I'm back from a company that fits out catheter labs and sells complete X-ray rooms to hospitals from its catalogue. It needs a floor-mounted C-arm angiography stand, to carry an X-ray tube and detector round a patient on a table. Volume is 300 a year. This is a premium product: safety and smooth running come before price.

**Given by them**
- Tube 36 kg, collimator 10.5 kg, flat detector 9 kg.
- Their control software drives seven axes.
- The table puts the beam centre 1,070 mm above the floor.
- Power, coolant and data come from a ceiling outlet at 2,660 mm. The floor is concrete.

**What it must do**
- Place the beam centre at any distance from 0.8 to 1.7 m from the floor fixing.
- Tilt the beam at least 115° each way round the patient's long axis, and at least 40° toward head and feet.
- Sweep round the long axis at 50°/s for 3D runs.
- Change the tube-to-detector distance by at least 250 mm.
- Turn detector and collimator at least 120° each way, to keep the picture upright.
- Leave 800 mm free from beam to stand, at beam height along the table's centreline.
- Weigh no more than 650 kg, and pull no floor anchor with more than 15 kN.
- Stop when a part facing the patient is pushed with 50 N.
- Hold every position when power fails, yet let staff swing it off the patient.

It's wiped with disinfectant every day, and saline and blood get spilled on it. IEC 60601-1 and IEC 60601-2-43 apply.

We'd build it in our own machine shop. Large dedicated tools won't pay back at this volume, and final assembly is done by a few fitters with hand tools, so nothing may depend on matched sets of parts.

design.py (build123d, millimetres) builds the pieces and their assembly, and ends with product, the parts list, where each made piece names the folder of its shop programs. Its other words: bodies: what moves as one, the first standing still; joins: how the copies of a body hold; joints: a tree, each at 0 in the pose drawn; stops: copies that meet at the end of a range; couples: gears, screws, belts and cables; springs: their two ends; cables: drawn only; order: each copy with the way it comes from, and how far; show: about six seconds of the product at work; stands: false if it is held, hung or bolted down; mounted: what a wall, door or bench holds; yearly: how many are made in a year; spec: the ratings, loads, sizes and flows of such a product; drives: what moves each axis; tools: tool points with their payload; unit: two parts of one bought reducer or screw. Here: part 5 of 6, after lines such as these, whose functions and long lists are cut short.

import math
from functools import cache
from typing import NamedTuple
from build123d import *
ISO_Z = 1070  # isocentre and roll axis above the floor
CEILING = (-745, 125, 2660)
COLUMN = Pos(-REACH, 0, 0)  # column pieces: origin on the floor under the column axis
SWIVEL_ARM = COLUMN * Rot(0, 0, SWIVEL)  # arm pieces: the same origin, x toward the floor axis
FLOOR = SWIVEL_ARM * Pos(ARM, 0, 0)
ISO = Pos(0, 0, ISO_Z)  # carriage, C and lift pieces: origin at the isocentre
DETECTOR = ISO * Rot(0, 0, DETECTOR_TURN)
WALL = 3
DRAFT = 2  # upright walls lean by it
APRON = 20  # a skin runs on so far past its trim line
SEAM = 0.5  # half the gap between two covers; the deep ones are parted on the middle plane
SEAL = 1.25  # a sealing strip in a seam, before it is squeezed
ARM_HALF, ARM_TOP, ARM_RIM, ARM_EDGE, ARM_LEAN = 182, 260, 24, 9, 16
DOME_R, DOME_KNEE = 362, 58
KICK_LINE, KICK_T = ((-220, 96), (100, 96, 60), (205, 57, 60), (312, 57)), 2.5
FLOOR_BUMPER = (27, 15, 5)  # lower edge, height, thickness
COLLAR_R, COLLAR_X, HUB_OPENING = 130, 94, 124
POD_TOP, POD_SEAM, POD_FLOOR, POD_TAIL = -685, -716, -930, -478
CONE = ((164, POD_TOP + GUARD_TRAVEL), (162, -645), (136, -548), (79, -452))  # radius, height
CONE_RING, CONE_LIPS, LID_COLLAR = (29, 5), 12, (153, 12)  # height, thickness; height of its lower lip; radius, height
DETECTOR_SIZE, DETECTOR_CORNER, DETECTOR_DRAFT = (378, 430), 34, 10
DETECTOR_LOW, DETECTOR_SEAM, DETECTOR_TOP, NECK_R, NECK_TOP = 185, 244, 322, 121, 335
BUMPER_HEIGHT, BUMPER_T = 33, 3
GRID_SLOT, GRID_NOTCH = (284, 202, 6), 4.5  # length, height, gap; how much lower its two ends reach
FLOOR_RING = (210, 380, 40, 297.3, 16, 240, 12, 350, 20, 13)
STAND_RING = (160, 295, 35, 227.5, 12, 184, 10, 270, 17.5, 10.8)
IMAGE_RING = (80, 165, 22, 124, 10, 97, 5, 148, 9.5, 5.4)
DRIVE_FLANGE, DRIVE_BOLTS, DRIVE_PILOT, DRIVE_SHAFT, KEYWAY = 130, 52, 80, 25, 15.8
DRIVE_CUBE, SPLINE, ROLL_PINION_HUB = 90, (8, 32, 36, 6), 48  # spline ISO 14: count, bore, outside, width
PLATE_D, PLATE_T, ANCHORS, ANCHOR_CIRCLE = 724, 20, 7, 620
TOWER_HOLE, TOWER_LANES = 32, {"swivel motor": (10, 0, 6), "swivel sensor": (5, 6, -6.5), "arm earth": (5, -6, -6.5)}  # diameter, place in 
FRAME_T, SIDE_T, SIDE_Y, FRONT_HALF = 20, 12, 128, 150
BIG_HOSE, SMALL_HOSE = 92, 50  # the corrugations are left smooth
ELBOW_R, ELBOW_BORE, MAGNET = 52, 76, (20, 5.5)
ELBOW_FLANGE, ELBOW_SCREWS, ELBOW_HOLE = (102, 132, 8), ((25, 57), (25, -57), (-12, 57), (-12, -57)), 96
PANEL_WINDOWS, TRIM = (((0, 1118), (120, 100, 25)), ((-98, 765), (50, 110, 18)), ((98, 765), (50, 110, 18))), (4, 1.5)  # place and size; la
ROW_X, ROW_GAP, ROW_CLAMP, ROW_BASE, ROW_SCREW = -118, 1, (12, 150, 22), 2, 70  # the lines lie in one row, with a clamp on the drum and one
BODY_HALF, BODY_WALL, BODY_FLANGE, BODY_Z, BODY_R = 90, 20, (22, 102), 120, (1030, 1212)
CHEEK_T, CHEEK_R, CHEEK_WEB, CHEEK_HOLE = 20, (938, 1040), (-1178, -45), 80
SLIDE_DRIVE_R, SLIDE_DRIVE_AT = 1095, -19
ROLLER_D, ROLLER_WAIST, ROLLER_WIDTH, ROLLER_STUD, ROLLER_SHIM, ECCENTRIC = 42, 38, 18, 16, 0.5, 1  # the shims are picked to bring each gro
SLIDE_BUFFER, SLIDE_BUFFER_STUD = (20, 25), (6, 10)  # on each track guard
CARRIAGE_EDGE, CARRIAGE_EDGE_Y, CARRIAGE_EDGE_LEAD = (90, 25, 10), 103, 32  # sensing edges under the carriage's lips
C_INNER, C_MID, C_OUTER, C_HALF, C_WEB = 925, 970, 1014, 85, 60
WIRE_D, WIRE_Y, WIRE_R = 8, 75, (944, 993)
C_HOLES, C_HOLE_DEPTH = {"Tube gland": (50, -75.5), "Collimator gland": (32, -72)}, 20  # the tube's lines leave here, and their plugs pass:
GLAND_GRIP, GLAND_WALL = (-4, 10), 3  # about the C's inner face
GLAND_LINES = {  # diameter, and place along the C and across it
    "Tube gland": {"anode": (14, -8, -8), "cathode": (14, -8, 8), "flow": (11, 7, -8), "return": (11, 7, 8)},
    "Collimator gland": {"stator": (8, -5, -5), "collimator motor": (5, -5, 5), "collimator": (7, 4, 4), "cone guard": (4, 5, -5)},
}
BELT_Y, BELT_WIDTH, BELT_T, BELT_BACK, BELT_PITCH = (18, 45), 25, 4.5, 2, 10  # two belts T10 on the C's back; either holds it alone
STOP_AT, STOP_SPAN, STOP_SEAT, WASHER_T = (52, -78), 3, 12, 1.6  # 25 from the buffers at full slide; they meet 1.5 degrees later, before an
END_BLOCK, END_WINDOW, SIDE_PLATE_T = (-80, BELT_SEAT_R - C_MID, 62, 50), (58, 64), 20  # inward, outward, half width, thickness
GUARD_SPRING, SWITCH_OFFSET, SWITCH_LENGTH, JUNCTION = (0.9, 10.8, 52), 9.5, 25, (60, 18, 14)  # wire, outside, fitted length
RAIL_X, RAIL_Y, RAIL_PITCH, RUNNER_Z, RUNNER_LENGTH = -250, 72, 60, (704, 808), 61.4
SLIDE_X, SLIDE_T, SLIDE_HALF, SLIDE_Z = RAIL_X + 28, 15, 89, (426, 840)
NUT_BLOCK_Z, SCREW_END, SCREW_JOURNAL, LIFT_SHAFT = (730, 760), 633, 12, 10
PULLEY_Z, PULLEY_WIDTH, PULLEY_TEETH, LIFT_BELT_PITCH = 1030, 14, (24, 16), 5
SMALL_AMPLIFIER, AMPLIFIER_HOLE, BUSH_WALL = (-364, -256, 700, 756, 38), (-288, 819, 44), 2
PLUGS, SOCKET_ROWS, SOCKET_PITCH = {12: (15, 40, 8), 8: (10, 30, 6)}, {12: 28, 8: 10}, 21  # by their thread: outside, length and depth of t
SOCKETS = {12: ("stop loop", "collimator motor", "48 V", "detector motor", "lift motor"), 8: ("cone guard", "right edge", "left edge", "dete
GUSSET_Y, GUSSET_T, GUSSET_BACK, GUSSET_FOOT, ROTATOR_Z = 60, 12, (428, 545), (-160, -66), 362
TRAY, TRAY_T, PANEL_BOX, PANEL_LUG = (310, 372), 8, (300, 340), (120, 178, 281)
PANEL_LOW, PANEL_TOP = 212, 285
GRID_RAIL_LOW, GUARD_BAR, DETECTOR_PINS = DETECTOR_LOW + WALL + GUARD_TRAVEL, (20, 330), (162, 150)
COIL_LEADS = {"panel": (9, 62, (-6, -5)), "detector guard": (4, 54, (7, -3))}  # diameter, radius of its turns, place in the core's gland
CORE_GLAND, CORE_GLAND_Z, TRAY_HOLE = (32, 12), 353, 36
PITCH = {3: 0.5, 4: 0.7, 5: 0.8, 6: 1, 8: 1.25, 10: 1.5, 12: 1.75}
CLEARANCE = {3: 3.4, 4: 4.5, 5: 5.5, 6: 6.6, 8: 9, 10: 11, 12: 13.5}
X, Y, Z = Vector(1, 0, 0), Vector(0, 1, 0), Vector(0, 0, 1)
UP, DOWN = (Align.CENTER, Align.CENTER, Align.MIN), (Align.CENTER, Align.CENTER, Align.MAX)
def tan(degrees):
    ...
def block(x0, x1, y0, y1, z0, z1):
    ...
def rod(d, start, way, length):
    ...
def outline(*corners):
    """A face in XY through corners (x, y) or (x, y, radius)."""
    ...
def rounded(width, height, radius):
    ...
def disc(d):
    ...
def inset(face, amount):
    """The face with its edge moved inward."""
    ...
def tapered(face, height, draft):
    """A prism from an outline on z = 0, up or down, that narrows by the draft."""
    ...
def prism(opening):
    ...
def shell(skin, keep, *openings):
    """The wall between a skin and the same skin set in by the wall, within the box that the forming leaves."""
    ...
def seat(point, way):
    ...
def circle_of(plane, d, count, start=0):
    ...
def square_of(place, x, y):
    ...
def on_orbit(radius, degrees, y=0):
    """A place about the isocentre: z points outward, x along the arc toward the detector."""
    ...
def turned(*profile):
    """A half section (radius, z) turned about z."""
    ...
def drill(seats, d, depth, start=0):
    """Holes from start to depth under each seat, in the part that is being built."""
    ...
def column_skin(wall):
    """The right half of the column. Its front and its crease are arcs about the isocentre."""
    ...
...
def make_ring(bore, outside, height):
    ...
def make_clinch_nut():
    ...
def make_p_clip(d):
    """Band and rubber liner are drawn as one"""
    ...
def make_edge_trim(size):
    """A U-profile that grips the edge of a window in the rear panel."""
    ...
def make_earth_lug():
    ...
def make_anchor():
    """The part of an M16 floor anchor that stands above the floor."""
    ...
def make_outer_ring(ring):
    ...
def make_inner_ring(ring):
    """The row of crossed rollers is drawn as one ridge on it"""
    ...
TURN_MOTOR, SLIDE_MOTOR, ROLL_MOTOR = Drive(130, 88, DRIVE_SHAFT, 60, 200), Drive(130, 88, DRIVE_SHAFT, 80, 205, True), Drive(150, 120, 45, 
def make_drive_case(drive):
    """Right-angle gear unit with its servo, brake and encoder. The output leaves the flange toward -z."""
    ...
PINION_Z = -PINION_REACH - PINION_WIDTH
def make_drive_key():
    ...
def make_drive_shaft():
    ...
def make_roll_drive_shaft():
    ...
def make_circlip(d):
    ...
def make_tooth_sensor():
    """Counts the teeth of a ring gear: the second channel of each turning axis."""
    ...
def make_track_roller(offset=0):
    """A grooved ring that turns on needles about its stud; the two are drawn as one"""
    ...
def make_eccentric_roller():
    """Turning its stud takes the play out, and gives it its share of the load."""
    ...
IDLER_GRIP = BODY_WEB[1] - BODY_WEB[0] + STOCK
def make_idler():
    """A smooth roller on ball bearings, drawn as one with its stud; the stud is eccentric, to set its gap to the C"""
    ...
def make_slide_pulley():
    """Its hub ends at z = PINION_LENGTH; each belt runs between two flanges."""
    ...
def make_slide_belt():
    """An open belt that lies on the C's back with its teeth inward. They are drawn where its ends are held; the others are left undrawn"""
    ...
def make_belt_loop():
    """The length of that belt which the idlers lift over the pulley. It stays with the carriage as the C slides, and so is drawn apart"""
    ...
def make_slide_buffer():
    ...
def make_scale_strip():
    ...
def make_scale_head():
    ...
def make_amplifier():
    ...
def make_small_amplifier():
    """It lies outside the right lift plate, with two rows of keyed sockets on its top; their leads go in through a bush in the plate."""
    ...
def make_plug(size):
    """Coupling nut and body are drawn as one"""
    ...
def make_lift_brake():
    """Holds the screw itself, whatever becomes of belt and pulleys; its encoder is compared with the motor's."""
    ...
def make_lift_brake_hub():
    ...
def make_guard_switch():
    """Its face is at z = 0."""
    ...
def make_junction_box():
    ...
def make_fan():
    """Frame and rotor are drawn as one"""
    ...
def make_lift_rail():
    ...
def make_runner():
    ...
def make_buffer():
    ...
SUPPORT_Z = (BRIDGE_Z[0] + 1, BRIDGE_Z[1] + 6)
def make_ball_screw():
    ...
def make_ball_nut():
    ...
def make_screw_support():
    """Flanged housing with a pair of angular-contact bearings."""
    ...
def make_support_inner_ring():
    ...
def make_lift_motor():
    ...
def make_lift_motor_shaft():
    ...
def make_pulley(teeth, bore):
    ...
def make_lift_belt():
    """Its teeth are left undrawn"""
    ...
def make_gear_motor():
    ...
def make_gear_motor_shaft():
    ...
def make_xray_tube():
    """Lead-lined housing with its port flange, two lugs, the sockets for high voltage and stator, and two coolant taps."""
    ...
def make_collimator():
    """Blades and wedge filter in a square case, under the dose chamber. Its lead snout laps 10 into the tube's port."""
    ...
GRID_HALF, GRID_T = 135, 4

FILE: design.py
def make_flat_panel():
    """Amorphous-silicon panel with four lugs, and two rails that take the grid."""
    width, length = PANEL_BOX
    x, y, z = PANEL_LUG
    with BuildPart() as panel:
        extrude(Pos(0, 0, PANEL_LOW) * rounded(width, length, 8), PANEL_TOP - PANEL_LOW)
        add([block(i * (x - 10), i * (x + 10), j * (length / 2 - 1), j * (y + 8), z - 6, z) for i in (-1, 1) for j in (-1, 1)])
        add([block(side * (GRID_HALF - 4), side * width / 2, -length / 2 + 8, length / 2 - 8, GRID_RAIL_LOW, PANEL_LOW) for side in (-1, 1)])
        add(block(-GRID_HALF, GRID_HALF, GRID_END, length / 2 - 8, GRID_RAIL_LOW, PANEL_LOW))
        drill(GRID_MAGNETS, 10.04, 0, -3)
        add(block(-GRID_HALF - 0.2, GRID_HALF + 0.2, -length, GRID_END, GRID_SLOT[1] - GRID_T / 2, GRID_SLOT[1] + GRID_T / 2 + 0.3), mode=Mode.SUBTRACT)
        add(block(-20, 20, 50, 70, PANEL_TOP, PANEL_TOP + 12))  # sockets: supply and fibre, and the two fans
        clear("panel")
        thread("guard bars")
    return panel.part


def make_scatter_grid():
    """It ends inside the guard; two thin tabs stand out of the slot's ends, clear of the guard's travel."""
    edge, top = 18 - DETECTOR_SIZE[1] / 2, GRID_SLOT[1] + GRID_T / 2
    with BuildPart() as grid:
        add(block(-GRID_HALF, GRID_HALF, edge, GRID_END, top - GRID_T, top))
        add([block(x - 8, x + 8, edge - 14, edge, top - 1, top) for x, _ in grid_saw_path()])
    return grid.part


# ---------------------------------------------------------------- bought: hose fittings, bumpers and sensing edges
def make_hose_cuff():
    r = BIG_HOSE / 2
    with BuildPart() as cuff:
        extrude(rounded(106, 106, 8), 5)
        add(turned((0, 0), (r + 4, 0), (r + 4, 24, 2), (0, 24)))
        drill([Pos(0, 0, 24)], BIG_HOSE + 0.5, 18)
        drill([Pos(0, 0, 24)], ELBOW_BORE, 24)
        clear("cuff", into=CUFF.inverse())
    return cuff.part


def make_cable_gland(place, section):
    """Squeezed into the cuff or elbow at that place, it grips every line of the bundle in that section."""
    r, lanes = ELBOW_BORE / 2 + 0.3, LANES if section is CEILING_HOSE else LOOP_LANES
    with BuildPart() as gland:
        add(turned((0, 0), (r, 0), (r, 6), (r + 4, 6), (r + 4, 8), (0, 8)) if section is CEILING_HOSE else rod(2 * r, (0, 0, 0), Z, 8))
        for d, u, v in lanes.values():
            p = min(((place.inverse() * Pos(point)).position for _, point in trunk(section, section, u, v)), key=lambda p: (p - 8 * Z).length)
            drill([Pos(p.X, p.Y, 8)], d, 8)
    return gland.part


def make_tower_gland():
    """Squeezed into the tower's hole from inside, it lines the hole and grips the three lines. Its halves are drawn as one"""
    r = TOWER_HOLE / 2 + 0.3
    with BuildPart() as gland:
        add(turned((0, -45), (r + 4, -45, 2), (r + 4, -39.5), (r, -39.5), (r, 4, 2), (0, 4)))
        for d, u, v in TOWER_LANES.values():
            drill([Pos(u, v, 4)], d, 49)
    return gland.part


def make_c_gland(gland):
    """Squeezed into its hole in the C, it grips the lines, and stands past the wall with a round lip. Its halves are drawn as one"""
    r, (low, high), lip = C_HOLES[gland][0] / 2 + 0.3, GLAND_GRIP, 2 - C_HOLE_DEPTH
    with BuildPart() as body:
        add(turned((0, low), (r - GLAND_WALL, low), (r - GLAND_WALL, lip, 1.8), (r, lip, 1), (r, 0.5), (r + 4, 0.5), (r + 4, high, 2), (0, high)))
        for d, x, y in GLAND_LINES[gland].values():
            drill([Pos(x, -y, high)], d, high - low)
    return body.part


def make_coil_gland():
    """Squeezed into the coil's core from below, it grips both leads. Its halves are drawn as one"""
    r, length = CORE_GLAND[0] / 2 + 0.4, CORE_GLAND[1]
    with BuildPart() as gland:
        add(turned((0, -3), (r + 2.5, -3, 1), (r + 2.5, 0), (r, 0), (r, length, 2), (0, length)))
        for d, _, place in COIL_LEADS.values():
            drill([Pos(*place, length)], d, length + 3)
    return gland.part


def make_cable_clamp():
    """Grips the roll's lines side by side. Its halves and their liners are drawn as one"""
    width, _, height = ROW_CLAMP
    with BuildPart() as clamp:
        Box(*ROW_CLAMP, align=UP)
        for name, d in ROLL_LINES.items():
            drill([seat((width / 2, ROW_PLACES[name], ROW_BASE + d / 2), X)], d, width)
        drill([Pos(0, k * ROW_SCREW, height) for k in (-1, 1)], CLEARANCE[5], height)
    return clamp.part


def make_cable_bush():
    r = AMPLIFIER_HOLE[2] / 2 + 0.3
    with BuildPart() as bush:
        add(turned((r - BUSH_WALL, -SIDE_PLATE_T - 1.5, 1), (r, -SIDE_PLATE_T - 1.5), (r, 0), (r + 3, 0), (r + 3, 2), (r - BUSH_WALL, 2, 1.8)))
    return bush.part


def make_hose_elbow():
    """Its two halves close round the laid lines; they are drawn as one"""
    r, flange = BIG_HOSE / 2, ELBOW_FLANGE[2]
    bend = Axis((ELBOW_R, 0, flange), Y)
    with BuildPart() as elbow:
        extrude(rounded(*ELBOW_FLANGE[:2], 36), flange)
        add([Solid.revolve(Pos(0, 0, flange) * disc(2 * r + 6), 90, bend), rod(2 * r + 9, (ELBOW_R, 0, flange + ELBOW_R), X, 22)])
        add([Solid.revolve(Pos(0, 0, flange) * disc(2 * r), 90, bend), rod(2 * r + 0.5, (ELBOW_R, 0, flange + ELBOW_R), X, 22), rod(ELBOW_BORE, (0, 0, 0), Z, flange)], mode=Mode.SUBTRACT)
        drill([Pos(x, y, flange) for x, y in ELBOW_SCREWS], CLEARANCE[5], flange)
    return elbow.part


def make_slide_cuff():
    with BuildPart() as cuff:
        add(turned((16, -SLIDE_T - 9), (20, -SLIDE_T - 9), (20, 0), (28, 0), (28, 16, 2), (SMALL_HOSE / 2 + 0.25, 16), (SMALL_HOSE / 2 + 0.25, 3), (16, 3)))
    return cuff.part


def make_pot_magnet():
    with BuildPart() as magnet:
        Cylinder(MAGNET[0] / 2, MAGNET[1], align=DOWN)
        Cylinder(2.5, MAGNET[1] + 8, align=DOWN)
    return magnet.part


def make_floor_bumper():
    low, height, t = FLOOR_BUMPER
    flank = lambda z: DOME_R - (z - ARM_RIM) * tan(DRAFT)
    section = outline((flank(low), low), (flank(low) + t, low, 4), (flank(low) + t, low + height, 4), (flank(low + height), low + height))
    with BuildPart() as bumper:
        revolve(Rot(0, 0, -147.5) * (Plane.XZ * section), Axis.Z, 295)
    return bumper.part


def make_cone_edge():
    (r0, z0), (r1, z1) = CONE[:2]
    height, t = CONE_RING
    flank = lambda z: r1 + (r0 + 1 - r1) * (z1 - z) / (z1 - z0 + APRON + WALL)
    with BuildPart() as edge:
        add(turned((flank(z0), z0), (flank(z0) + t, z0, 3), (flank(z0 + height) + t, z0 + height, 4), (flank(z0 + height), z0 + height)))
        with Locations((0, 0, z0 + CONE_LIPS)):
            Torus(flank(z0 + CONE_LIPS) + t, 1.5, mode=Mode.SUBTRACT)  # the groove between its two lips
    return edge.part


def make_detector_edge():
    """Glued to the upper cover, it hides the gap in which the face floats, and stops the stand when it is touched."""
    half = BUMPER_HEIGHT / 2
    with BuildPart() as edge:
        for grow, mode in (((BUMPER_T, BUMPER_T), Mode.ADD), ((0, 0.8), Mode.SUBTRACT)):
            add([Pos(0, 0, DETECTOR_SEAM) * tapered(inset(detector_plan(), -g), z, draft) for g, z, draft in zip(grow, (half, -half), (DETECTOR_DRAFT - 2, DETECTOR_DRAFT))], mode=mode)
    return edge.part


def make_pod_seal():
    """Fills the seam of the tube covers."""
    with BuildPart() as seal:
        add(shell(pod_tub_skin, block(POD_TAIL + 60, *POD_TUB_BOX[1:5], POD_SEAM + SEAL), Pos(0, 0, SEAL) * pod_seam(1)))
        add(pod_seam(1), mode=Mode.INTERSECT)
    return seal.part


def make_column_seal():
    """Fills the seam of the column's shells, over the amplifiers."""
    with BuildPart() as seal:
        add(shell(column_skin, block(-215, 200, -SEAM, SEAL - SEAM, ISO_Z + HUB_OPENING + 25, 1300), *map(prism, COLUMN_OPENINGS)))
    return seal.part


def make_carriage_edge():
    """The tube's covers run in under the carriage's lip; whatever they bring against it stops the stand."""
    length, width, height = CARRIAGE_EDGE
    with BuildPart() as edge:
        extrude(rounded(length, width, 6), height)
        fillet(edge.faces().sort_by(Axis.Z)[-1].edges(), 5)
    return edge.part


def make_bracket_edge():
    with BuildPart() as edge:
        extrude(rounded(20, 270, 3), 4)
        fillet(edge.faces().sort_by(Axis.Z)[-1].edges(), 2)
    return edge.part


# ---------------------------------------------------------------- assembly
def pair(inner, t):
    """Places of a right-hand plate and of the same plate on the left."""
    return [Pos(0, 0, 0), Pos(0, 2 * inner + t, 0)]


if __name__ == "__main__":
    assembly = Compound(children=[
        FLOOR * make_floor_plate(),  # Floor plate-1
        *[FLOOR * place * Pos(0, 0, 25) * make_anchor() for place in ANCHOR_PLACES],  # Floor anchor
        *[FLOOR * place * make_ring(17, 30, 3) for place in ANCHOR_PLACES],  # Anchor washer
        *[FLOOR * place * Pos(0, 0, 3) * make_nut(16, 24, 14.8) for place in ANCHOR_PLACES],  # Anchor nut
        FLOOR_RING_AT * make_outer_ring(FLOOR_RING),  # Floor bearing outer ring-1
        FLOOR_RING_AT * make_inner_ring(FLOOR_RING),  # Floor bearing inner ring-1
        FLOOR_GEAR_AT * make_floor_gear(),  # Floor gear-1
        Pos(*CEILING) * make_ceiling_outlet(),  # Ceiling outlet-1
        SWIVEL_ARM * make_swivel_arm(),  # Swivel arm-1
        SWIVEL_ARM * make_tread_plate(),  # Tread plate-1
        SWIVEL_ARM * make_arm_front_cover(),  # Arm front cover-1
        SWIVEL_ARM * make_arm_rear_cover(),  # Arm rear cover-1
        SWIVEL_ARM * make_kick_strip(),  # Kick strip-1

        *[SWIVEL_ARM * place * Pos(0, 0, -KICK_T - WALL - 3.2) * make_nut(4, 7, 3.2) for place in SETS["kick strip"].seats],  # Strip nut
        FLOOR * make_floor_bumper(),  # Floor bumper-1
        SWIVEL_ARM * TOWER_WAY * make_tower_gland(),  # Tower gland-1
        *[place * make_drive_case(TURN_MOTOR) for place in (SWIVEL_ARM * SWIVEL_DRIVE, COLUMN * COLUMN_DRIVE)],  # Turn drive
        *[OUTPUTS[axis] * make_drive_shaft() for axis in ("swivel", "column")],  # Turn drive shaft
        COLUMN * ROLL_DRIVE * make_drive_case(ROLL_MOTOR),  # Roll drive-1
        OUTPUTS["roll"] * make_roll_drive_shaft(),  # Roll drive shaft-1
        ISO * SLIDE_DRIVE * make_drive_case(SLIDE_MOTOR),  # Slide drive-1
        OUTPUTS["slide"] * make_drive_shaft(),  # Slide drive shaft-1
        *[OUTPUTS[axis] * make_drive_key() for axis in KEYED],  # Key
        *[OUTPUTS[axis] * make_circlip(DRIVE_SHAFT) for axis in KEYED],  # Circlip
        OUTPUTS["roll"] * make_circlip(SPLINE[1]),  # Roll circlip-1
        *[OUTPUTS[axis] * Pos(0, 0, PINION_Z) * make_pinion() for axis in ("swivel", "column")],  # Pinion
        OUTPUTS["roll"] * Pos(0, 0, PINION_Z) * make_roll_pinion(),  # Roll pinion-1
        OUTPUTS["slide"] * Pos(0, 0, PINION_Z) * make_slide_pulley(),  # Slide pulley-1
        *[place * make_eccentric_sleeve() for place in SLEEVES],  # Eccentric sleeve
        *[place * make_tooth_sensor() for place in SENSOR_PLACES],  # Tooth sensor
        *[place * Pos(0, 0, z) * make_nut(12, 18, 6) for place, z in zip(SENSOR_PLACES, SENSOR_NUT_Z)],  # Sensor nut
        *[place * HALF_HOLE * make_outer_ring(STAND_RING) for place in (SWIVEL_ARM * COLUMN_RING_AT, COLUMN * ROLL_AXIS.location)],  # Stand bearing outer ring
        *[place * HALF_HOLE * make_inner_ring(STAND_RING) for place in (COLUMN * COLUMN_RING_AT, COLUMN * ROLL_AXIS.location)],  # Stand bearing inner ring
        COLUMN_GEAR_AT * make_column_gear(),  # Column gear-1
        COLUMN * COLUMN_RING_AT * Pos(0, 0, STAND_RING[2]) * make_column_hub(),  # Column hub-1
        COLUMN * make_column_foot(),  # Column foot-1
        COLUMN * make_pinion_guard(),  # Pinion guard-1
        COLUMN * make_column_front(),  # Column front-1
        *[COLUMN * side * make_column_side() for side in pair(SIDE_Y, SIDE_T)],  # Column side
        COLUMN * make_bulkhead(),  # Bulkhead-1
        COLUMN * make_rear_panel(),  # Rear panel-1
        *[COLUMN * place * make_amplifier() for place in AMPLIFIERS],  # Amplifier
        COLUMN * BOARD_AT * make_stop_board(),  # Stop board-1
        COLUMN * CUFF * make_hose_cuff(),  # Hose cuff-1
        COLUMN * CUFF * make_cable_gland(COLUMN * CUFF, CEILING_HOSE),  # Cable gland-1
        *[COLUMN * place * make_clinch_nut() for place in CLINCH_NUTS + [WRAP * nut for nut in DRUM_NUTS]],  # Clinch nut
        *[frame * lug * make_earth_lug() for frame, lugs in EARTH.values() for lug in lugs],  # Earth lug
        *[place * make_p_clip(10) for d, place in CLIPS.values() if d == 10],  # P-clip 10
        *[place * make_p_clip(9) for d, place in CLIPS.values() if d == 9],  # P-clip 9
        *[place * make_p_clip(5) for d, place in CLIPS.values() if d == 5],  # P-clip 5
        *[place * make_p_clip(4) for d, place in CLIPS.values() if d == 4],  # P-clip 4
        COLUMN * TRIMS[0] * make_edge_trim(PANEL_WINDOWS[0][1]),  # Wide edge trim-1
        *[COLUMN * place * make_edge_trim(PANEL_WINDOWS[1][1]) for place in TRIMS[1:]],  # Edge trim
        *[COLUMN * place * make_pot_magnet() for place in MAGNETS],  # Pot magnet
        *[COLUMN * place * make_ring(0, 24, 1.5) for place in MAGNETS],  # Magnet disc
        COLUMN * make_skirt_right(),  # Skirt right-1
        COLUMN * make_skirt_left(),  # Skirt left-1
        COLUMN * make_column_shell_right(),  # Column shell right-1
        COLUMN * make_column_shell_left(),  # Column shell left-1
        COLUMN * make_column_seal(),  # Column seal-1
        ROLL_GEAR_AT * make_roll_gear(),  # Roll gear-1
        COLUMN * WRAP * make_drum_shell(),  # Drum shell-1
        COLUMN * WRAP * make_drum_flange(),  # Drum flange-1
        *[COLUMN * place * make_drum_rim() for place in WRAP_RIMS],  # Drum rim
        *[COLUMN * place * make_cable_clamp() for place in ROW_CLAMPS.values()],  # Cable clamp
        COLUMN * ROLL_AXIS.offset(STAND_RING[2]).location * make_roll_hub(),  # Roll hub-1
        ISO * make_carriage_body(),  # Carriage body-1
        *[ISO * side * make_cheek() for side in pair(BODY_HALF, CHEEK_T)],  # Cheek
        *[ISO * place * make_track_roller() for place in ROLLER_PLACES[1]],  # Track roller
        *[ISO * place * make_eccentric_roller() for place in ROLLER_PLACES[-1]],  # Eccentric roller
        *[ISO * place * Pos(0, 0, -CHEEK_T - 8) * make_nut(ROLLER_STUD, 24, 8) for place in ROLLER_PLACES[1] + ROLLER_PLACES[-1]],  # Roller nut
        *[ISO * place * make_ring(ROLLER_STUD + 0.1, 22, ROLLER_SHIM) for place in ROLLER_PLACES[1] + ROLLER_PLACES[-1]],  # Roller shim
        *[ISO * place * Rot(0, 0, turn) * make_idler() for place, turn in zip(IDLERS, (0, 180))],  # Idler
        *[ISO * place * Pos(0, 0, -IDLER_GRIP - 8) * make_nut(ROLLER_STUD, 24, 8) for place in IDLERS],  # Idler nut
        *[ISO * on_orbit(SLIDE_DRIVE_R, SLIDE_DRIVE_AT, y) * make_belt_loop() for y in BELT_Y],  # Belt loop
        *[ISO * place * make_track_guard() for place in TRACK_GUARDS],  # Track guard
        *[ISO * place * make_slide_buffer() for place in SLIDE_BUFFERS],  # Slide buffer
        *[ISO * place * make_carriage_edge() for place in CARRIAGE_EDGES],  # Carriage sensing edge
        ISO * SCALE_HEAD * make_scale_head(),  # Scale head-1
        ISO * make_carriage_cover_right(),  # Carriage cover right-1
        ISO * make_carriage_cover_left(),  # Carriage cover left-1
        *[ISO * place * make_hose_elbow() for place in ELBOWS],  # Hose elbow
        ISO * ELBOWS[0] * make_cable_gland(ISO * ELBOWS[0], CARRIAGE_BEND),  # Carriage gland-1
        ISO * ELBOWS[1] * make_cable_gland(ISO * ELBOWS[1], INTO_HOOD),  # Lift gland-1
        ISO * make_c_profile(),  # C profile-1
        *[ISO * Pos(0, y, 0) * make_inner_wire() for y in (-WIRE_Y, WIRE_Y)],  # Inner wire
        *[ISO * Pos(0, y, 0) * make_outer_wire() for y in (-WIRE_Y, WIRE_Y)],  # Outer wire
        *[ISO * Pos(0, y, 0) * make_side_band() for y in (-C_WEB - BAND_T, C_WEB)],  # Side band
        *[ISO * Pos(0, y, 0) * make_slide_belt() for y in BELT_Y],  # Slide belt
        ISO * CLAMP_AT * make_toothed_plate(),  # Toothed plate-1
        ISO * CLAMP_AT * make_belt_clamp(),  # Belt clamp-1
        *[ISO * place * make_belt_rack() for place in RACKS],  # Belt rack
        ISO * TENSIONER_AT * make_tensioner_housing(),  # Tensioner housing-1
        ISO * C_GLANDS["Tube gland"] * make_c_gland("Tube gland"),  # Tube gland-1
        ISO * C_GLANDS["Collimator gland"] * make_c_gland("Collimator gland"),  # Collimator gland-1
        ISO * make_scale_strip(),  # Scale strip-1
        *[ISO * place * make_end_stop() for place in STOPS],  # End stop
        *[ISO * place * Pos(0, 0, -WASHER_T) * make_ring(6.4, 12, WASHER_T) for end in ("top", "low") for place in SETS[f"{end} stops"].seats],  # Stop washer
        *[ISO * end * make_end_block() for end in (LOW_END, TOP_END)],  # End block
        ISO * END_CAP_AT * make_end_cap(),  # End cap-1
        *[ISO * side * make_cradle_plate() for side in pair(END_BLOCK[2], SIDE_PLATE_T)],  # Cradle plate
        ISO * make_xray_tube(),  # X-ray tube-1
        ISO * PORT * make_port_plate(),  # Port plate-1
        ISO * ROTATOR * make_rotator_plate(),  # Rotator plate-1
        ISO * make_coil_housing(),  # Coil housing-1
        DETECTOR * make_coil_core(),  # Coil core-1
        DETECTOR * Pos(0, 0, CORE_GLAND_Z) * make_coil_gland(),  # Coil gland-1
        *[place * IMAGE_RING_AT * make_inner_ring(IMAGE_RING) for place, _ in IMAGE_ENDS],  # Image bearing inner ring
        *[place * turn * Rot(0, 0, 9) * IMAGE_RING_AT * make_outer_ring(IMAGE_RING) for place, turn in IMAGE_ENDS],  # Image bearing outer ring
        *[place * turn * make_image_gear() for place, turn in IMAGE_ENDS],  # Image gear
        *[place * IMAGE_MOTOR * make_gear_motor() for place, _ in IMAGE_ENDS],  # Gear motor
        *[place * make_gear_motor_shaft() for place in IMAGE_OUTPUTS],  # Gear motor shaft
        *[place * Pos(0, 0, 7) * make_image_pinion() for place in IMAGE_OUTPUTS],  # Image pinion
        ISO * PORT * TURN * make_collimator(),  # Collimator-1
        ISO * PORT * make_coil_drum(),  # Coil drum-1
        ISO * make_cone_carrier(),  # Cone carrier-1
        *[place * make_guard_pin() for place in PINS],  # Guard pin
        *[place * make_guard_spring() for place in PINS],  # Guard spring
        *[place * AT_SWITCH * make_guard_switch() for place in PINS],  # Guard switch
        *[place * AT_SWITCH_NUT * make_nut(5, 7, 2.5) for place in PINS],  # Switch nut
        *[place * make_junction_box() for place in (ISO * CONE_JUNCTION, DETECTOR * FACE_JUNCTION)],  # Junction box
        ISO * make_tail_block(),  # Tail block-1
        ISO * make_tube_lid(),  # Tube lid-1
        ISO * make_tube_tub(),  # Tube tub-1
        ISO * make_pod_seal(),  # Pod seal-1
        ISO * make_collimator_cone(),  # Collimator cone-1
        ISO * make_cone_edge(),  # Cone sensing edge-1
        *[ISO * side * make_lift_plate() for side in pair(END_BLOCK[2], SIDE_PLATE_T)],  # Lift plate
        ISO * make_bridge(),  # Bridge-1
        ISO * TIE * make_tie(),  # Tie-1
        ISO * make_small_amplifier(),  # Small amplifier-1
        ISO * AMPLIFIER_BUSH * make_cable_bush(),  # Cable bush-1
        *[ISO * place * make_plug(12) for place in (*map(SOCKET_PLACES.get, SOCKETS[12]), LIFT_MOTOR_AT * LIFT_MOTOR_SOCKET)],  # Plug M12
        *[ISO * place * make_plug(8) for place in map(SOCKET_PLACES.get, SOCKETS[8])],  # Plug M8
        *[ISO * place * make_lift_rail() for place in RAILS],  # Lift rail
        *[ISO * place * Pos(z, 0) * make_runner() for place in RAILS for z in RUNNER_Z],  # Runner
        ISO * make_rail_stop(),  # Rail stop-1
        ISO * make_brake_plate(),  # Brake plate-1
        ISO * BRAKE * make_lift_brake(),  # Lift brake-1
        ISO * BRAKE * make_lift_brake_hub(),  # Lift brake hub-1
        *[ISO * place * make_buffer() for place in BUFFERS],  # Buffer
        ISO * SCREW_AT * make_screw_support(),  # Screw support-1
        ISO * SCREW_AT * make_support_inner_ring(),  # Support inner ring-1
        ISO * SCREW_AT * make_ball_screw(),  # Ball screw-1
        ISO * SCREW_AT * make_ball_nut(),  # Ball nut-1
        ISO * SCREW_AT * Pos(0, 0, SUPPORT_Z[1]) * make_nut(SCREW_JOURNAL, 18, 6),  # Screw nut-1
        ISO * LIFT_MOTOR_AT * make_lift_motor(),  # Lift motor-1
        ISO * LIFT_MOTOR_AT * make_lift_motor_shaft(),  # Lift motor shaft-1
        ISO * PULLEYS[0] * make_pulley(PULLEY_TEETH[0], SCREW_JOURNAL),  # Screw pulley-1
        ISO * PULLEYS[1] * make_pulley(PULLEY_TEETH[1], LIFT_SHAFT),  # Motor pulley-1
        ISO * make_lift_belt(),  # Lift belt-1
        *[ISO * place * make_hood_block() for place in HOOD_BLOCKS],  # Hood block
        ISO * make_hood_right(),  # Hood right-1
        ISO * make_hood_left(),  # Hood left-1
        ISO * make_nut_block(),  # Nut block-1
        ISO * make_slide_plate(),  # Slide plate-1
        *[ISO * place * make_slide_cuff() for place in (SLIDE_CUFF, TIE_CUFF)],  # Slide cuff

        *[ISO * place * Pos(0, 0, -SLIDE_T - 6) * make_nut(40, 46, 6) for place in (SLIDE_CUFF, TIE_CUFF)],  # Slide cuff nut
        *[ISO * side * make_gusset() for side in pair(GUSSET_Y, GUSSET_T)],  # Gusset
        ISO * make_bracket_cover_right(),  # Bracket cover right-1
        ISO * make_bracket_cover_left(),  # Bracket cover left-1
        *[ISO * place * make_bracket_edge() for place in BRACKET_EDGES],  # Bracket sensing edge
        DETECTOR * make_tray(),  # Tray-1
        DETECTOR * make_flat_panel(),  # Flat panel-1
        *[DETECTOR * Rot(0, 0, turn) * make_guard_bar() for turn in (0, 180)],  # Guard bar
        *[DETECTOR * place * make_fan() for place in FANS],  # Fan
        DETECTOR * make_scatter_grid(),  # Scatter grid-1
        *[DETECTOR * place * make_ring(0, 10, 3) for place in GRID_MAGNETS],  # Grid magnet
        DETECTOR * make_detector_top(),  # Detector top-1
        DETECTOR * make_detector_bottom(),  # Detector bottom-1
        DETECTOR * make_detector_edge(),  # Detector sensing edge-1
        *[copy for copy in fitted("Button screw M3x10")],  # Button screw M3x10
        *[copy for copy in fitted("Button screw M4x10")],  # Button screw M4x10
        *[copy for copy in fitted("Button screw M5x10")],  # Button screw M5x10
        *[copy for copy in fitted("Button screw M5x20")],  # Button screw M5x20
        *[copy for copy in fitted("Button screw M6x12")],  # Button screw M6x12
        *[copy for copy in fitted("Button screw M6x20")],  # Button screw M6x20
        *[copy for copy in fitted("Button screw M6x30")],  # Button screw M6x30
        *[copy for copy in fitted("Button screw M8x35")],  # Button screw M8x35
        *[copy for copy in fitted("Cap screw M3x6")],  # Cap screw M3x6
        *[copy for copy in fitted("Cap screw M3x16")],  # Cap screw M3x16
        *[copy for copy in fitted("Cap screw M4x16")],  # Cap screw M4x16
        *[copy for copy in fitted("Cap screw M4x20")],  # Cap screw M4x20
        *[copy for copy in fitted("Cap screw M4x25")],  # Cap screw M4x25
        *[copy for copy in fitted("Cap screw M4x30")],  # Cap screw M4x30
        *[copy for copy in fitted("Cap screw M5x12")],  # Cap screw M5x12
        *[copy for copy in fitted("Cap screw M5x16")],  # Cap screw M5x16
        *[copy for copy in fitted("Cap screw M5x20")],  # Cap screw M5x20
        *[copy for copy in fitted("Cap screw M5x25")],  # Cap screw M5x25
        *[copy for copy in fitted("Cap screw M5x30")],  # Cap screw M5x30
        *[copy for copy in fitted("Cap screw M6x20")],  # Cap screw M6x20
        *[copy for copy in fitted("Cap screw M6x25")],  # Cap screw M6x25
        *[copy for copy in fitted("Cap screw M6x30")],  # Cap screw M6x30
        *[copy for copy in fitted("Cap screw M8x30")],  # Cap screw M8x30
        *[copy for copy in fitted("Cap screw M8x40")],  # Cap screw M8x40
        *[copy for copy in fitted("Cap screw M10x40")],  # Cap screw M10x40
        *[copy for copy in fitted("Cap screw M10x55")],  # Cap screw M10x55
        *[copy for copy in fitted("Cap screw M10x60")],  # Cap screw M10x60
        *[copy for copy in fitted("Cap screw M10x70")],  # Cap screw M10x70
        *[copy for copy in fitted("Cap screw M10x80")],  # Cap screw M10x80
        *[copy for copy in fitted("Cap screw M12x65")],  # Cap screw M12x65
        *[copy for copy in fitted("Cap screw M12x70")],  # Cap screw M12x70
        *[copy for copy in fitted("Dowel 6x12")],  # Dowel 6x12
        *[copy for copy in fitted("Dowel 6x24")],  # Dowel 6x24
        *[copy for copy in fitted("Dowel 8x24")],  # Dowel 8x24
        *[copy for copy in fitted("Dowel 10x40")],  # Dowel 10x40
        *[copy for copy in fitted("Set screw M4x5")],  # Set screw M4x5
        *[copy for copy in fitted("Spacer stud M3x10")],  # Spacer stud M3x10
        *[copy for copy in fitted("Spacer stud M5x14")],  # Spacer stud M5x14
        *[copy for copy in fitted("Spacer stud M5x18")],  # Spacer stud M5x18
        *[copy for copy in fitted("Spacer stud M5x24")],  # Spacer stud M5x24
        *[copy for copy in fitted("Spacer stud M5x28")],  # Spacer stud M5x28
        *[copy for copy in fitted("Spacer stud M5x30")],  # Spacer stud M5x30
        *[copy for copy in fitted("Spacer stud M5x32")],  # Spacer stud M5x32
        *[copy for copy in fitted("Spacer stud M5x47")],  # Spacer stud M5x47
        *[copy for copy in fitted("Spacer stud M5x50")],  # Spacer stud M5x50
        *[copy for copy in fitted("Spacer stud M5x57")],  # Spacer stud M5x57
        *[copy for copy in fitted("Spacer stud M5x60")],  # Spacer stud M5x60
        *[copy for copy in fitted("Spacer stud M5x65")],  # Spacer stud M5x65
        *[copy for copy in fitted("Spacer stud M5x68")],  # Spacer stud M5x68
        *[copy for copy in fitted("Spacer stud M5x89")],  # Spacer stud M5x89
        *[copy for copy in fitted("Tapping screw 4.2x9.5")],  # Tapping screw 4.2x9.5
    ])


# ---------------------------------------------------------------- product
WHITE, GREEN = "#e9e9e2", "#c2d6a8"
STEEL, GEAR_STEEL, ALUMINIUM = "structural steel S355", "alloy steel 42CrMo4", "aluminium 6061-T6"
MADE = {
    (STEEL, f"{GREEN} paint"): ["Floor plate"],
    (STEEL, "grey paint"): ["Column foot", "Column front", "Column side", "Bulkhead"],
    (STEEL, "blackened steel"): ["Column hub", "Roll hub", "Cheek"],
    (GEAR_STEEL, "steel"): ["Floor gear", "Column gear", "Roll gear", "Pinion", "Roll pinion", "Image pinion"],
    ("ductile iron", "grey paint"): ["Swivel arm"],
    ("aluminium A356", "aluminium"): ["Carriage body"],
    ("aluminium 6063-T6", f"{WHITE} paint"): ["C profile"],
    ("spring steel", "bright steel"): ["Inner wire", "Outer wire", "Guard spring"],
    ("free-cutting steel 11SMnPb30", "zinc steel"): ["Guard pin"],
    ("galvanised steel DX51D", "zinc steel"): ["Rear panel"],
    (ALUMINIUM, "aluminium"): ["Pinion guard", "Track guard", "Rail stop", "End block", "Cradle plate", "Port plate", "Rotator plate", "Image gear", "Cone carrier", "Guard bar", "Brake plate", "Tread plate", "Tail block", "Lift plate", "Bridge", "Tie", "Nut block", "Gusset", "Hood block", "Tray", "Eccentric sleeve"],
    (ALUMINIUM, f"{WHITE} paint"): ["Slide plate"],
    ("acetal (POM)", f"{WHITE} plastic"): ["End stop"],
    ("ABS V0", f"{WHITE} plastic"): ["Arm front cover", "Arm rear cover", "Column shell right", "Column shell left", "Ceiling outlet", "Carriage cover right", "Carriage cover left", "End cap", "Tube lid", "Tube tub", "Collimator cone", "Coil drum", "Hood right", "Hood left", "Bracket cover right", "Bracket cover left", "Detector top", "Detector bottom"],
    ("ABS V0", f"{GREEN} plastic"): ["Kick strip", "Skirt right", "Skirt left", "Side band"],
    ("FR4", "green"): ["Stop board"],
    (STEEL, "black steel"): ["Toothed plate", "Belt clamp", "Belt rack", "Tensioner housing"],
    ("aluminium 5052-H32", "aluminium"): ["Drum shell", "Drum flange", "Drum rim"],
    ("ABS V0", "black plastic"): ["Coil housing", "Coil core"],
}


def xyz(v):
    return [round(c, 5) for c in Vector(v)]


def screw_thread(male, d, place, length, pitch=0):
    return {"male": male, "d": d, "pitch": pitch or PITCH[d], "from": xyz(place.position), "to": xyz((place * Pos(0, 0, -length)).position)}


def tapped(name, depth, into=Location()):
    """The threads that a set of screws finds in a bought unit."""
    s = SETS[name]
    return [screw_thread(False, s.d, into * place * Pos(0, 0, -s.grip), depth) for place in s.seats]


def socket_thread(size, place):
    return screw_thread(True, size, place * Pos(0, 0, PLUGS[size][2]), PLUGS[size][2], 1)


def unit(name, material, finish, grams, threads=()):
    return {"bought": name, "material": material, "finish": finish, "grams": grams, **({"threads": list(threads)} if threads else {})}


def slewing_ring(title, ring, static, outer_grams, inner_grams):
    name = f"bolted crossed roller bearing {ring[0]} x {ring[1]} x {ring[2]}, static {static} kN"
    holes = [screw_thread(False, ring[6], place, ring[2]) for place in circle_of(at_height(ring[2]), ring[5], ring[4])]
    return {f"{title} outer ring": unit(name, "bearing steel", "ground steel", outer_grams), f"{title} inner ring": unit(name, "bearing steel", "ground steel", inner_grams, holes)}


def servo_gear(title, rating, brake, grams, shaft_grams=350):
    name = f"right-angle servo gear motor {rating}, with {brake} N m brake on the motor, absolute encoder and thermal protector"
    return {title: unit(name, "aluminium and steel", "black paint", grams), f"{title} shaft": unit(name, "steel", "bright steel", shaft_grams)}


def fastener(s):
    if s.kind != POST:
        return {"bought": f"{ {CAP: 'ISO4762', BUTTON: 'ISO7380', DOWEL: 'ISO2338', TAPPING: 'TAPPING', GRUB: 'ISO4026'}[s.kind]} {s.size}", "finish": "steel"}
    threads = [screw_thread(True, s.d, Pos(0, 0, -s.length), POST_STUD[s.d]), screw_thread(False, s.d, Location(), min(10, s.length - 2))]
    return unit(f"male-female hexagon standoff M{s.d} x {s.length} + {POST_STUD[s.d]}", "steel", "zinc steel", round(s.length * s.d**2 / 58), threads)


GEAR_MOTOR = "brushless planetary gear motor 24 V 30 W, 60 rpm, 3 N m, with brake, multi-turn absolute encoder and thermal protector"
LIFT_SERVO = "servo motor 200 W, 48 V, 0.64 N m, with brake, absolute encoder and thermal protector"
LIFT_GUIDE = "profile rail and carriage 15, standard, 467 long, 11.4 kN"
BALL_SCREW = "ball screw and nut 16 x 5, thread 360 long, 13.5 kN"
SCREW_BEARING = "fixed bearing unit for ball screws, flanged, bore 12"
LIFT_BRAKE = "spring-applied brake 0.5 N m, 24 V, bore 8, 40 x 36, with encoder"
BOUGHT = {
    "Floor anchor": {"bought": "ROD M16x45"},
    "Anchor washer": {"bought": "ISO7089 M16"},
    "Anchor nut": {"bought": "ISO4032 M16"},
    "Strip nut": {"bought": "ISO4032 M4"},
    "Stop washer": {"bought": "ISO7089 M6"},
    "Clinch nut": {"bought": "CLINCH M5"},
    **{f"P-clip {d}": unit(f"cushioned steel loop clamp for {d} mm cable, 12 wide, hole 5.3", "zinc steel", "zinc steel", round(3 + 0.35 * d, 1)) for d in (4, 5, 9, 10)},
    **{name: unit(f"self-gripping edge trim for 3 mm sheet, {length} long", "rubber EPDM", "black rubber", grams) for name, length, grams in (("Wide edge trim", 400, 11), ("Edge trim", 290, 8))},
    "Earth lug": unit("bare ring terminal 6 mm2, M6", "copper, tinned", "tin", 2.1),
    **{name: {"bought": "ISO4035 M12x1"} for name in ("Sensor nut", "Screw nut")},
    **{name: {"bought": "ISO4035 M16x1.5"} for name in ("Roller nut", "Idler nut")},
    **slewing_ring("Floor bearing", FLOOR_RING, 281, 11895, 9405),
    **slewing_ring("Stand bearing", STAND_RING, 173, 6546, 4854),
    **slewing_ring("Image bearing", IMAGE_RING, 50.9, 1479, 1121),
    **servo_gear("Turn drive", "530 W at 4000 rpm, 140:1, 140 N m", 1.3, 6900),
    **servo_gear("Roll drive", "1.2 kW, 70:1, 250 N m; its gear unit bears 450 N m, 1000 N m in an emergency stop and 18 kN across the shaft", 6, 13200, 780),  # the brake holds 2.4 times the C's worst moment, and puts 15 kN on the shaft
    **servo_gear("Slide drive", "750 W, 50:1, 105 N m", 4, 8100),
    "Key": unit("round-ended shaft key 8 x 7, 36 long", "steel C45", "bright steel", 15),
    "Circlip": {**unit("shaft circlip DIN 471 25 x 1.2, groove 23.9 x 1.3", "spring steel", "blackened spring steel", 2), "flexible": True},
    "Roll circlip": {**unit("shaft circlip DIN 471 32 x 1.5, groove 30.3 x 1.6", "spring steel", "blackened spring steel", 4), "flexible": True},
    "Tooth sensor": unit("gear tooth sensor M12 x 1, two channels, 24 V", "stainless steel", "steel", 35, [screw_thread(True, 12, Pos(0, 0, 45), 45, 1)]),
    **{name: unit(f"grooved track roller 42 x 18 for 8 mm wire, {stud} stud M16 x 1.5, 18 kN", "bearing steel", "ground steel", 235, [screw_thread(True, ROLLER_STUD, Pos(0, 0, 3 - CHEEK_T), 11.5, 1.5)]) for name, stud in (("Track roller", "concentric"), ("Eccentric roller", "eccentric"))},
    "Idler": unit("smooth tension roller 60 x 58 on ball bearings, eccentric stud M16 x 1.5", "aluminium and steel", "aluminium", 720, [screw_thread(True, ROLLER_STUD, Pos(0, 0, 3 - IDLER_GRIP), 14, 1.5)]),
    "Slide pulley": unit("timing pulley T10, 45 teeth, for two belts of 25, bore 25 with keyway", "steel C45", "blackened steel", 4900),
    **{name: {**unit("open timing belt T10, 25 wide, with steel cords, 2900 long, 2.7 kN", "TPU", "#4a4c4e rubber", grams), "flexible": True} for name, grams in (("Slide belt", 320), ("Belt loop", 30))},
    "Slide buffer": unit("stop buffer 20 x 25, 90 Shore A, stud M6 x 10", "polyurethane", f"{WHITE} plastic", 13, [screw_thread(True, SLIDE_BUFFER_STUD[0], Location(), SLIDE_BUFFER_STUD[1])]),
    "Roller shim": unit("shim ring DIN 988 16 x 22 x 0.5", "steel", "steel", 0.7),
    "Scale strip": unit("absolute magnetic scale tape in a rubber carrier 16 x 5", "rubber", "#4a4c4e rubber", 420),
    "Scale head": unit("magnetic scale read head, 24 V", "aluminium", "black paint", 40, tapped("scale head", 12, SCALE_HEAD.inverse())),
    "Amplifier": unit("servo amplifier 325 V DC, 8 A, 20 A peak, with quick-stop input, safe torque off, brake output and brake release input", "aluminium", "grey paint", 900),
    "Small amplifier": unit("three-axis servo amplifier 48 V DC, 6 A, 18 A peak, with quick-stop input, safe torque off, four brake outputs and guard inputs", "aluminium", "grey paint", 380, tapped("small amplifier", 12) + [socket_thread(size, SOCKET_PLACES[name]) for size, names in SOCKETS.items() for name in names]),
    **{f"Plug M{size}": unit(f"keyed round plug M{size} x 1, moulded on its lead", "brass and TPU", "black plastic", grams, [{**socket_thread(size, Location()), "male": False}]) for size, grams in ((12, 14), (8, 6))},
    "Cable bush": unit("open cable bush for a 44 mm hole, 22 long", "rubber EPDM", "black rubber", 8),
    "Tower gland": unit("split multi-line cable gland 32 x 49, with strain relief", "rubber EPDM", "black rubber", 45),
    "Coil gland": unit("split multi-line cable gland 32 x 15, with strain relief", "rubber EPDM", "black rubber", 14),
    "Cable clamp": unit("split multi-line cable clamp 150 x 22 x 12, cushioned, with strain relief", "aluminium", "aluminium", 65),
    **{gland: unit(f"split multi-line cable gland {d} x 28, with strain relief", "rubber EPDM", "black rubber", round(d * d / 60)) for gland, (d, _) in C_HOLES.items()},
    "Lift rail": unit(LIFT_GUIDE, "bearing steel", "ground steel", 677),

    "Runner": unit(LIFT_GUIDE, "bearing steel", "ground steel", 180, [screw_thread(False, 4, place, 5) for place in square_of(Pos(0, 0, 28), 13, 13)]),
    "Buffer": unit("stop buffer 9 x 15, stud M4 x 8", "polyurethane", "black plastic", 3, [screw_thread(True, 4, Pos(0, 0, 8), 8)]),
    "Screw support": unit(SCREW_BEARING, "steel", "blackened steel", 125),
    "Support inner ring": unit(SCREW_BEARING, "bearing steel", "ground steel", 65),
    "Ball screw": unit(BALL_SCREW, "bearing steel", "bright steel", 600, [screw_thread(True, SCREW_JOURNAL, Pos(0, 0, PULLEY_Z), 11, 1)]),
    "Ball nut": unit(BALL_SCREW, "bearing steel", "grey steel", 220),
    "Lift motor": unit(LIFT_SERVO, "aluminium and steel", "black paint", 1350, tapped("lift motor", 12, LIFT_MOTOR_AT.inverse()) + [socket_thread(12, LIFT_MOTOR_SOCKET)]),
    "Lift motor shaft": unit(LIFT_SERVO, "steel", "bright steel", 50),
    "Lift brake": unit(LIFT_BRAKE, "steel", "zinc steel", 230, tapped("lift brake", 7, BRAKE.inverse())),
    "Lift brake hub": unit(LIFT_BRAKE, "steel", "black paint", 30),
    "Guard switch": unit("inductive safety switch M5 x 0.5, 1 mm, two channels, 24 V", "stainless steel", "steel", 3, [screw_thread(True, 5, Location(), SWITCH_LENGTH, 0.5)]),
    "Switch nut": unit("sensor lock nut M5 x 0.5", "stainless steel", "steel", 0.5, [screw_thread(False, 5, Pos(0, 0, 2.5), 2.5, 0.5)]),
    "Junction box": unit("sensor junction box, 8 ports in series, two channels, 24 V", "PA6", "black plastic", 22),
    "Fan": unit("axial fan 60 x 60 x 15, 24 V 1.6 W, 28 m3/h", "PBT-GF30", "black plastic", 32),
    **{f"{name} pulley": unit(f"timing pulley HTD 5M, {teeth} teeth, 9 mm belt, bore {bore}", "aluminium 6061", "aluminium", 2 * teeth - 8, [screw_thread(False, 4, seat((bore / 2 + 5, 0, PULLEY_WIDTH + 4), X), 5)]) for name, teeth, bore in zip(("Screw", "Motor"), PULLEY_TEETH, (SCREW_JOURNAL, LIFT_SHAFT))},
    "Lift belt": {**unit("timing belt round-tooth 5 mm, 9 wide, endless, 235 long, 47 teeth", "rubber", "black rubber", 7), "flexible": True},
    "Gear motor": unit(GEAR_MOTOR, "steel and zinc", "steel", 490, [screw_thread(False, 3, place, 7) for place in circle_of(Plane.XY, 28, 4, 45)]),
    "Gear motor shaft": unit(GEAR_MOTOR, "steel C45", "steel", 11),
    "X-ray tube": unit("X-ray tube assembly 125 kV, liquid-cooled, lead-lined", "aluminium", "grey paint", 36000, tapped("port plate", 12) + tapped("tub end posts", 11)),
    "Collimator": unit("motorised collimator with lead snout, wedge filter and dose chamber, 24 V", "aluminium and lead", "black paint", 10500),
    "Flat panel": unit("flat X-ray detector 290 x 260, 1560 x 1420 pixels, air-cooled, 24 V", "aluminium", "grey paint", 9000, tapped("guard bars", 11)),
    "Scatter grid": unit("anti-scatter grid in a steel frame", "steel", "black paint", 900),
    "Grid magnet": {"bought": "MAGNET 10x3"},
    "Hose cuff": unit("flanged cuff for 92 mm corrugated hose", "PA6", "dark grey plastic", 70),
    **{name: unit("split multi-line cable gland 76, with strain relief", "rubber EPDM", "black rubber", 35) for name in ("Cable gland", "Carriage gland", "Lift gland")},
    "Hose elbow": unit("split flanged elbow for 92 mm corrugated hose", "PA6", "dark grey plastic", 200),
    "Slide cuff": unit("conduit fitting M40 x 1.5 for 50 mm corrugated hose", "PA6", "dark grey plastic", 30, [screw_thread(True, 40, Location(), SLIDE_T + 9, 1.5)]),
    "Slide cuff nut": unit("conduit lock nut M40 x 1.5", "PA6", "dark grey plastic", 5, [screw_thread(False, 40, Pos(0, 0, 6), 6, 1.5)]),
    "Pot magnet": unit("pot magnet 20, stud M5 x 8, 140 N", "steel", "zinc steel", 15, [screw_thread(True, 5, Pos(0, 0, -MAGNET[1]), 8)]),
    "Magnet disc": unit("self-adhesive steel counter disc 24 x 1.5", "steel", "zinc steel", 5),
    "Floor bumper": unit("self-adhesive rubber D-profile 15 x 5", "rubber EPDM", "#6d7072 rubber", 150),
    **{name: unit("self-adhesive sealing strip 3 x 1.25", "silicone", f"{WHITE} rubber", grams) for name, grams in (("Pod seal", 7), ("Column seal", 1))},
    "Cone sensing edge": unit("pressure-sensitive safety edge 29 x 5", "rubber EPDM", f"{GREEN} rubber", 155),
    "Detector sensing edge": unit("pressure-sensitive safety edge 33 x 3", "rubber EPDM", f"{GREEN} rubber", 170),
    "Carriage sensing edge": unit("pressure-sensitive safety edge 25 x 10, break contacts in two channels, gives 7", "rubber EPDM", f"{WHITE} rubber", 16),
    "Bracket sensing edge": unit("pressure-sensitive safety edge 20 x 4", "rubber EPDM", f"{WHITE} rubber", 25),
    **{s.name: fastener(s) for s in SETS.values()},
}


def many(name, count, first=1):
    return [f"{name}-{k}" for k in range(first, first + count)]


def ones(*names):
    return [f"{name}-1" for name in names]


def with_posts(*names):
    return copies(*names, *(name + " posts" for name in names))


def put(what, way, travel):
    return {"put": [what] if isinstance(what, str) else what, "from": xyz(way), "travel": travel}


def group(name, first, *steps):
    return {"group": name, "steps": [{"put": [first] if isinstance(first, str) else first}, *steps]}


def wound(name):
    return {"put": [name], "in_place": "wound"}


def turned_in(what, angle):
    return {**put(what, Y, 260), "turn": {"at": [0, 0, ISO_Z], "axis": [0, 1, 0], "angle": angle}}


def way_out(place):
    return place.z_axis.direction


def driven(*names, then=()):
    """A step for each direction from which these sets go in; then: the rest of the way out, where that is blocked further on."""
    steps = []
    for name in names:
        s, ways = SETS[name], {}
        for copy, place in zip(copies(name), s.seats):
            ways.setdefault(tuple(xyz(way_out(s.frame * place))), []).append(copy)
        travel = 12 if s.kind == POST else s.length + 2
        steps += [{"put": together, "path": [xyz(Vector(way) * travel), *then]} if then else put(together, way, travel) for way, together in ways.items()]
    return steps


def from_sides(right, left, travel):
    return [put(right, -Y, travel), put(left, Y, travel)]


def keyed(axis):
    return put(f"Key-{KEYED.index(axis) + 1}", OUTPUTS[axis].x_axis.direction, 10)


def geared(axis, pinion_copy):
    way = -way_out(OUTPUTS[axis])
    return [put(pinion_copy, way, 45), put(f"Circlip-{KEYED.index(axis) + 1}" if axis in KEYED else "Roll circlip-1", way, 5)]


def sleeved(k):
    return put(f"Eccentric sleeve-{k}", way_out(SLEEVES[k - 1]), 20)


def sensed(k):
    return [put(f"{name}-{k}", way_out(SENSOR_PLACES[k - 1]), 50) for name in ("Tooth sensor", "Sensor nut")]


def rotator(end, k, plate, way, *first):
    """Ring and gear are screwed together first; they go onto their plate after the motor."""
    return group(
        f"{end} rotator", plate, *first, *driven(f"{end} stop"), put([f"Gear motor-{k}", f"Gear motor shaft-{k}"], -way, 50), *driven(f"{end} motor"),
        group(f"{end} ring", f"Image gear-{k}", put([f"Image bearing inner ring-{k}", f"Image bearing outer ring-{k}"], -way, 30), *driven(f"{end} gear")),
        put(f"@{end} ring", way, 30), *driven(f"{end} ring"), put(f"Image pinion-{k}", way, 30), *driven(f"{end} pinion"),
    )


def cheek_group(k, way, *more):
    first, guards = 4 * k - 3, (2 * k - 1, 2 * k)
    rollers, (shims, nuts) = many("Track roller", 4, first) + many("Eccentric roller", 4, first), (many(name, 4, first) + many(name, 4, first + 8) for name in ("Roller shim", "Roller nut"))
    return group(
        f"cheek {k}", f"Cheek-{k}", put(shims, -way, 5), put(rollers, -way, 35), put(nuts, way, 15), put(many("Track guard", 2, guards[0]), -way, 10), put(copies("track guards")[4 * k - 4 : 4 * k], way, 32),
        *(put(f"Slide buffer-{n}", way_out(SLIDE_BUFFERS[n - 1]), 12) for n in guards), *more,
    )


def clips(*sets):
    """The copies and places of the P-clips in these sets."""
    sizes, leads = [d for d, _ in CLIPS.values()], [lead for name in sets for lead in CLIP_SETS[name][1]]
    return {f"P-clip {d}-{sizes[: k + 1].count(d)}": place for k, (lead, (d, place)) in enumerate(CLIPS.items()) if lead in leads}


def clipped(name):
    return [*(put(clip, way_out(place), 5) for clip, place in clips(name).items()), *driven(name)]


def elbowed(end, k):
    return [group(f"{end} elbow", f"Hose elbow-{k}", put(f"{end.title()} gland-1", -Y, 12)), put(f"@{end} elbow", Y, 20), *driven(f"{end} elbow")]


def earthed(link, first):
    frame, lugs = EARTH[link]
    return [*(put(f"Earth lug-{first + k}", way_out(frame * lug), 8) for k, lug in enumerate(lugs)), *driven(f"{link} earth")]


ARM_WAY, COLUMN_PLATES = SWIVEL_ARM.x_axis.direction, ["Column foot-1", "Column front-1", "Column side-1", "Column side-2", "Bulkhead-1"]
BESIDE = [[0, 0, -90], [500, 0, 0]]
ORDER = [
    {"put": ["Floor plate-1"]},
    *(put(many(name, ANCHORS), Z, 50) for name in ("Floor anchor", "Anchor washer", "Anchor nut")),
    put(ones("Floor bearing outer ring", "Floor bearing inner ring"), Z, 60), put("Floor gear-1", Z, 40), *driven("floor ring"),
    put("Swivel arm-1", Z, 60), *driven("arm"),
    group("swivel drive", ["Turn drive-1", "Turn drive shaft-1"], keyed("swivel"), *geared("swivel", "Pinion-1")),
    sleeved(1), put("@swivel drive", Z, 200), *driven("swivel drive"), *sensed(1), *earthed("arm", 4), put("Tower gland-1", -ARM_WAY, 50), *clipped("arm clips"),
    *driven("arm cover side posts", "tread posts", "arm cover rear posts"), put("Tread plate-1", Z, 20), *driven("tread"),
    put("Arm front cover-1", Z, 260), *driven("arm cover side", "arm cover top"),
    group("rear cover", "Arm rear cover-1", put("Kick strip-1", -ARM_WAY, 500), *driven("kick strip"), *(put(f"Strip nut-{k + 1}", -way_out(SWIVEL_ARM * s), 8) for k, s in enumerate(SETS["kick strip"].seats))),
    put("@rear cover", -ARM_WAY, 520), *driven("arm cover rear"), wound("Floor bumper-1"),
    put(ones("Stand bearing outer ring", "Stand bearing inner ring"), Z, 40), put("Column gear-1", Z, 20), *driven("column ring"),
    put("Column hub-1", Z, 40), *driven("foot dowels"),
    group("column frame", "Column foot-1", put("Column front-1", Z, 20), put("Bulkhead-1", -X, 20), *from_sides("Column side-1", "Column side-2", 20)),
    group("guarded frame", "@column frame", sleeved(2), sleeved(3), put("Pinion guard-1", -Z, 10), *driven("pinion guard"), *earthed("column", 1), *clipped("side clips"), *driven("column clamp posts"), put("Cable clamp-1", -Y, 10), *driven("column clamp")),
    put("@guarded frame", Z, 50), *driven("foot"),
    group("column drive", ["Turn drive-2", "Turn drive shaft-2"], keyed("column"), *geared("column", "Pinion-2")),
    {"put": ["@column drive"], "path": [[0, 0, 65], [-300, 0, 0]]}, *driven("column drive"), *sensed(2),
    group("roll bearing", ["Stand bearing outer ring-2", "Stand bearing inner ring-2"], put("Roll gear-1", -X, 10), *driven("roll gear")),
    put("@roll bearing", X, 70), *driven("roll ring"),
    group(
        "cable drum", "Drum shell-1", put("Drum flange-1", X, 10), put("Drum rim-1", -X, 160), put("Drum rim-2", -X, 20),
        put(many("Clinch nut", 2, len(CLINCH_NUTS) + 1), way_out(WRAP * DRUM_NUTS[0]), 5), put("Cable clamp-2", way_out(ROW_CLAMPS["carriage"]), 40), *driven("carriage clamp"),
    ),
    {"put": ["@cable drum"], "path": [[-14.5, 0, 0], [0, 0, 250]]}, *driven("cable drum"),
    group("roll drive", ones("Roll drive", "Roll drive shaft"), *geared("roll", "Roll pinion-1")),
    put("@roll drive", -X, 240), *driven("roll drive"), *sensed(3),
    put("Roll hub-1", X, 10), *driven("carriage dowels"), put("Carriage body-1", X, 20), *driven("carriage"), *earthed("carriage", 5),
    group("slide drive", ones("Slide drive", "Slide drive shaft"), keyed("slide")), put("@slide drive", -Y, 160), *driven("slide drive"),
    *geared("slide", "Slide pulley-1"), put(many("Idler", 2), Y, 40), put(many("Idler nut", 2), -Y, 15), *driven("cheek dowels"),
    cheek_group(1, -Y, put("Scale head-1", Y, 30), *driven("scale head")), cheek_group(2, Y), *from_sides("@cheek 1", "@cheek 2", 40), *driven("cheeks"),
    rotator("collimator", 1, "Port plate-1", Z),
    group("cone carrier", "Cone carrier-1", put(many("Guard switch", 3), -Z, 15), put(many("Switch nut", 3), -Z, 15), put("Junction box-1", -Z, 10), *driven("cone junction")),
    group("cone guard", "@cone carrier", put(many("Guard pin", 3), Z, 70), put(many("Guard spring", 3), -Z, 60)),
    group("port", "@collimator rotator", put("@cone guard", Z, 120), *driven("cone pins")),

    group(
        "C", "C profile-1", *from_sides("Side band-1", "Side band-2", 30), turned_in(many("Inner wire", 2) + many("Outer wire", 2), 152),
        wound("Scale strip-1"),
        *from_sides("End stop-3", "End stop-4", 30), *from_sides(many("Stop washer", 2, 5), many("Stop washer", 2, 7), 20), *driven("low stops"),
        *(put(f"{gland}-1", way_out(place), 25) for gland, place in C_GLANDS.items()),
        *driven("belt clamp dowels", "tensioner dowels"), put("Toothed plate-1", way_out(CLAMP_AT), 20), put(many("Belt rack", 2), way_out(TENSIONER_AT), 20),
        *map(wound, many("Slide belt", 2)), put("Tensioner housing-1", way_out(TENSIONER_AT), 20), *driven("tensioner", "jack screws"),
        put("Tail block-1", way_out(TAIL), 20), *driven("tail block"), *driven("low block dowels"), put("End block-1", way_out(LOW_END), 20), *driven("low block", "low plate dowels"),
        *from_sides("Cradle plate-1", "Cradle plate-2", 30), *driven("low plates"),
        group("tube", "X-ray tube-1", put(copies("tube dowels"), -Z, 26)), put("@tube", Z, 100), *driven("tube", "port dowels"),
        put("@port", Z, 130), *driven("port plate", "coil drum posts"), put("Coil drum-1", Z, 90), *driven("coil drum"), put("Collimator-1", Z, 140), *driven("collimator load"),
        *driven("tub end posts", *(name + " posts" for name in TUB_TAIL), "end cap posts"), put("Tube tub-1", -Z, 340), *driven("tub end", *TUB_TAIL),
        wound("Pod seal-1"), put("Tube lid-1", Z, 320), *driven("lid", "lid tail", "cone posts"), put("Collimator cone-1", Z, 220), *driven("cone"), wound("Cone sensing edge-1"),
    ),
    turned_in(["@C"], -100), *map(wound, many("Belt loop", 2)), put("Belt clamp-1", way_out(CLAMP_AT), 20), *driven("belt clamp"),
    put("End cap-1", way_out(END_CAP_AT), 130), *driven("end cap"),
    *from_sides("End stop-1", "End stop-2", 30), *from_sides(many("Stop washer", 2), many("Stop washer", 2, 3), 20), *driven("top stops", "top block dowels"), put("End block-2", way_out(TOP_END), 20), *driven("top block", "top plate dowels"),
    group("right lift plate", "Lift plate-1", put("Small amplifier-1", -Y, 30), *driven("small amplifier"), put("Cable bush-1", -Y, 25)),
    *from_sides("@right lift plate", "Lift plate-2", 70), *driven("top plates"), *earthed("C", 6),
    group("tie", "Tie-1", put("Slide cuff-2", way_out(TIE_CUFF), 30), put("Slide cuff nut-2", -way_out(TIE_CUFF), 15)), put("@tie", X, 100), *driven("tie"),
    group("ball screw", ones("Ball screw", "Ball nut"), put("Nut block-1", Z, 330), *driven("ball nut")),
    group(
        "lift drive", "Bridge-1", put(ones("Screw support", "Support inner ring"), Z, 30), *driven("screw support"), put(many("Buffer", 2), -Z, 12),
        put("@ball screw", -Z, 70), put("Screw nut-1", Z, 35), put(ones("Lift motor", "Lift motor shaft"), -Z, 60), *driven("lift motor"),
        put(ones("Screw pulley", "Motor pulley"), Z, 30), *driven("screw pulley", "motor pulley"),
        wound("Lift belt-1"),  # it is endless: it goes on with the motor's pulley, and the motor is then drawn back in its slots
    ),
    put("@lift drive", X, 120), *driven("bridge"), put(many("Plug M12", 5) + many("Plug M8", 5), Z, 10), put("Plug M12-6", -Z, 10),
    put(many("Lift rail", 2), X, 20), *driven("rails"), put(["Runner-2", "Runner-4"], -Z, 270), put(["Runner-1", "Runner-3"], -Z, 170),
    group("lift brake", "Brake plate-1", put(ones("Lift brake", "Lift brake hub"), Z, 10), *driven("lift brake")), put("@lift brake", -Z, 40), put("Rail stop-1", -Z, 20), *driven("rail stops"),
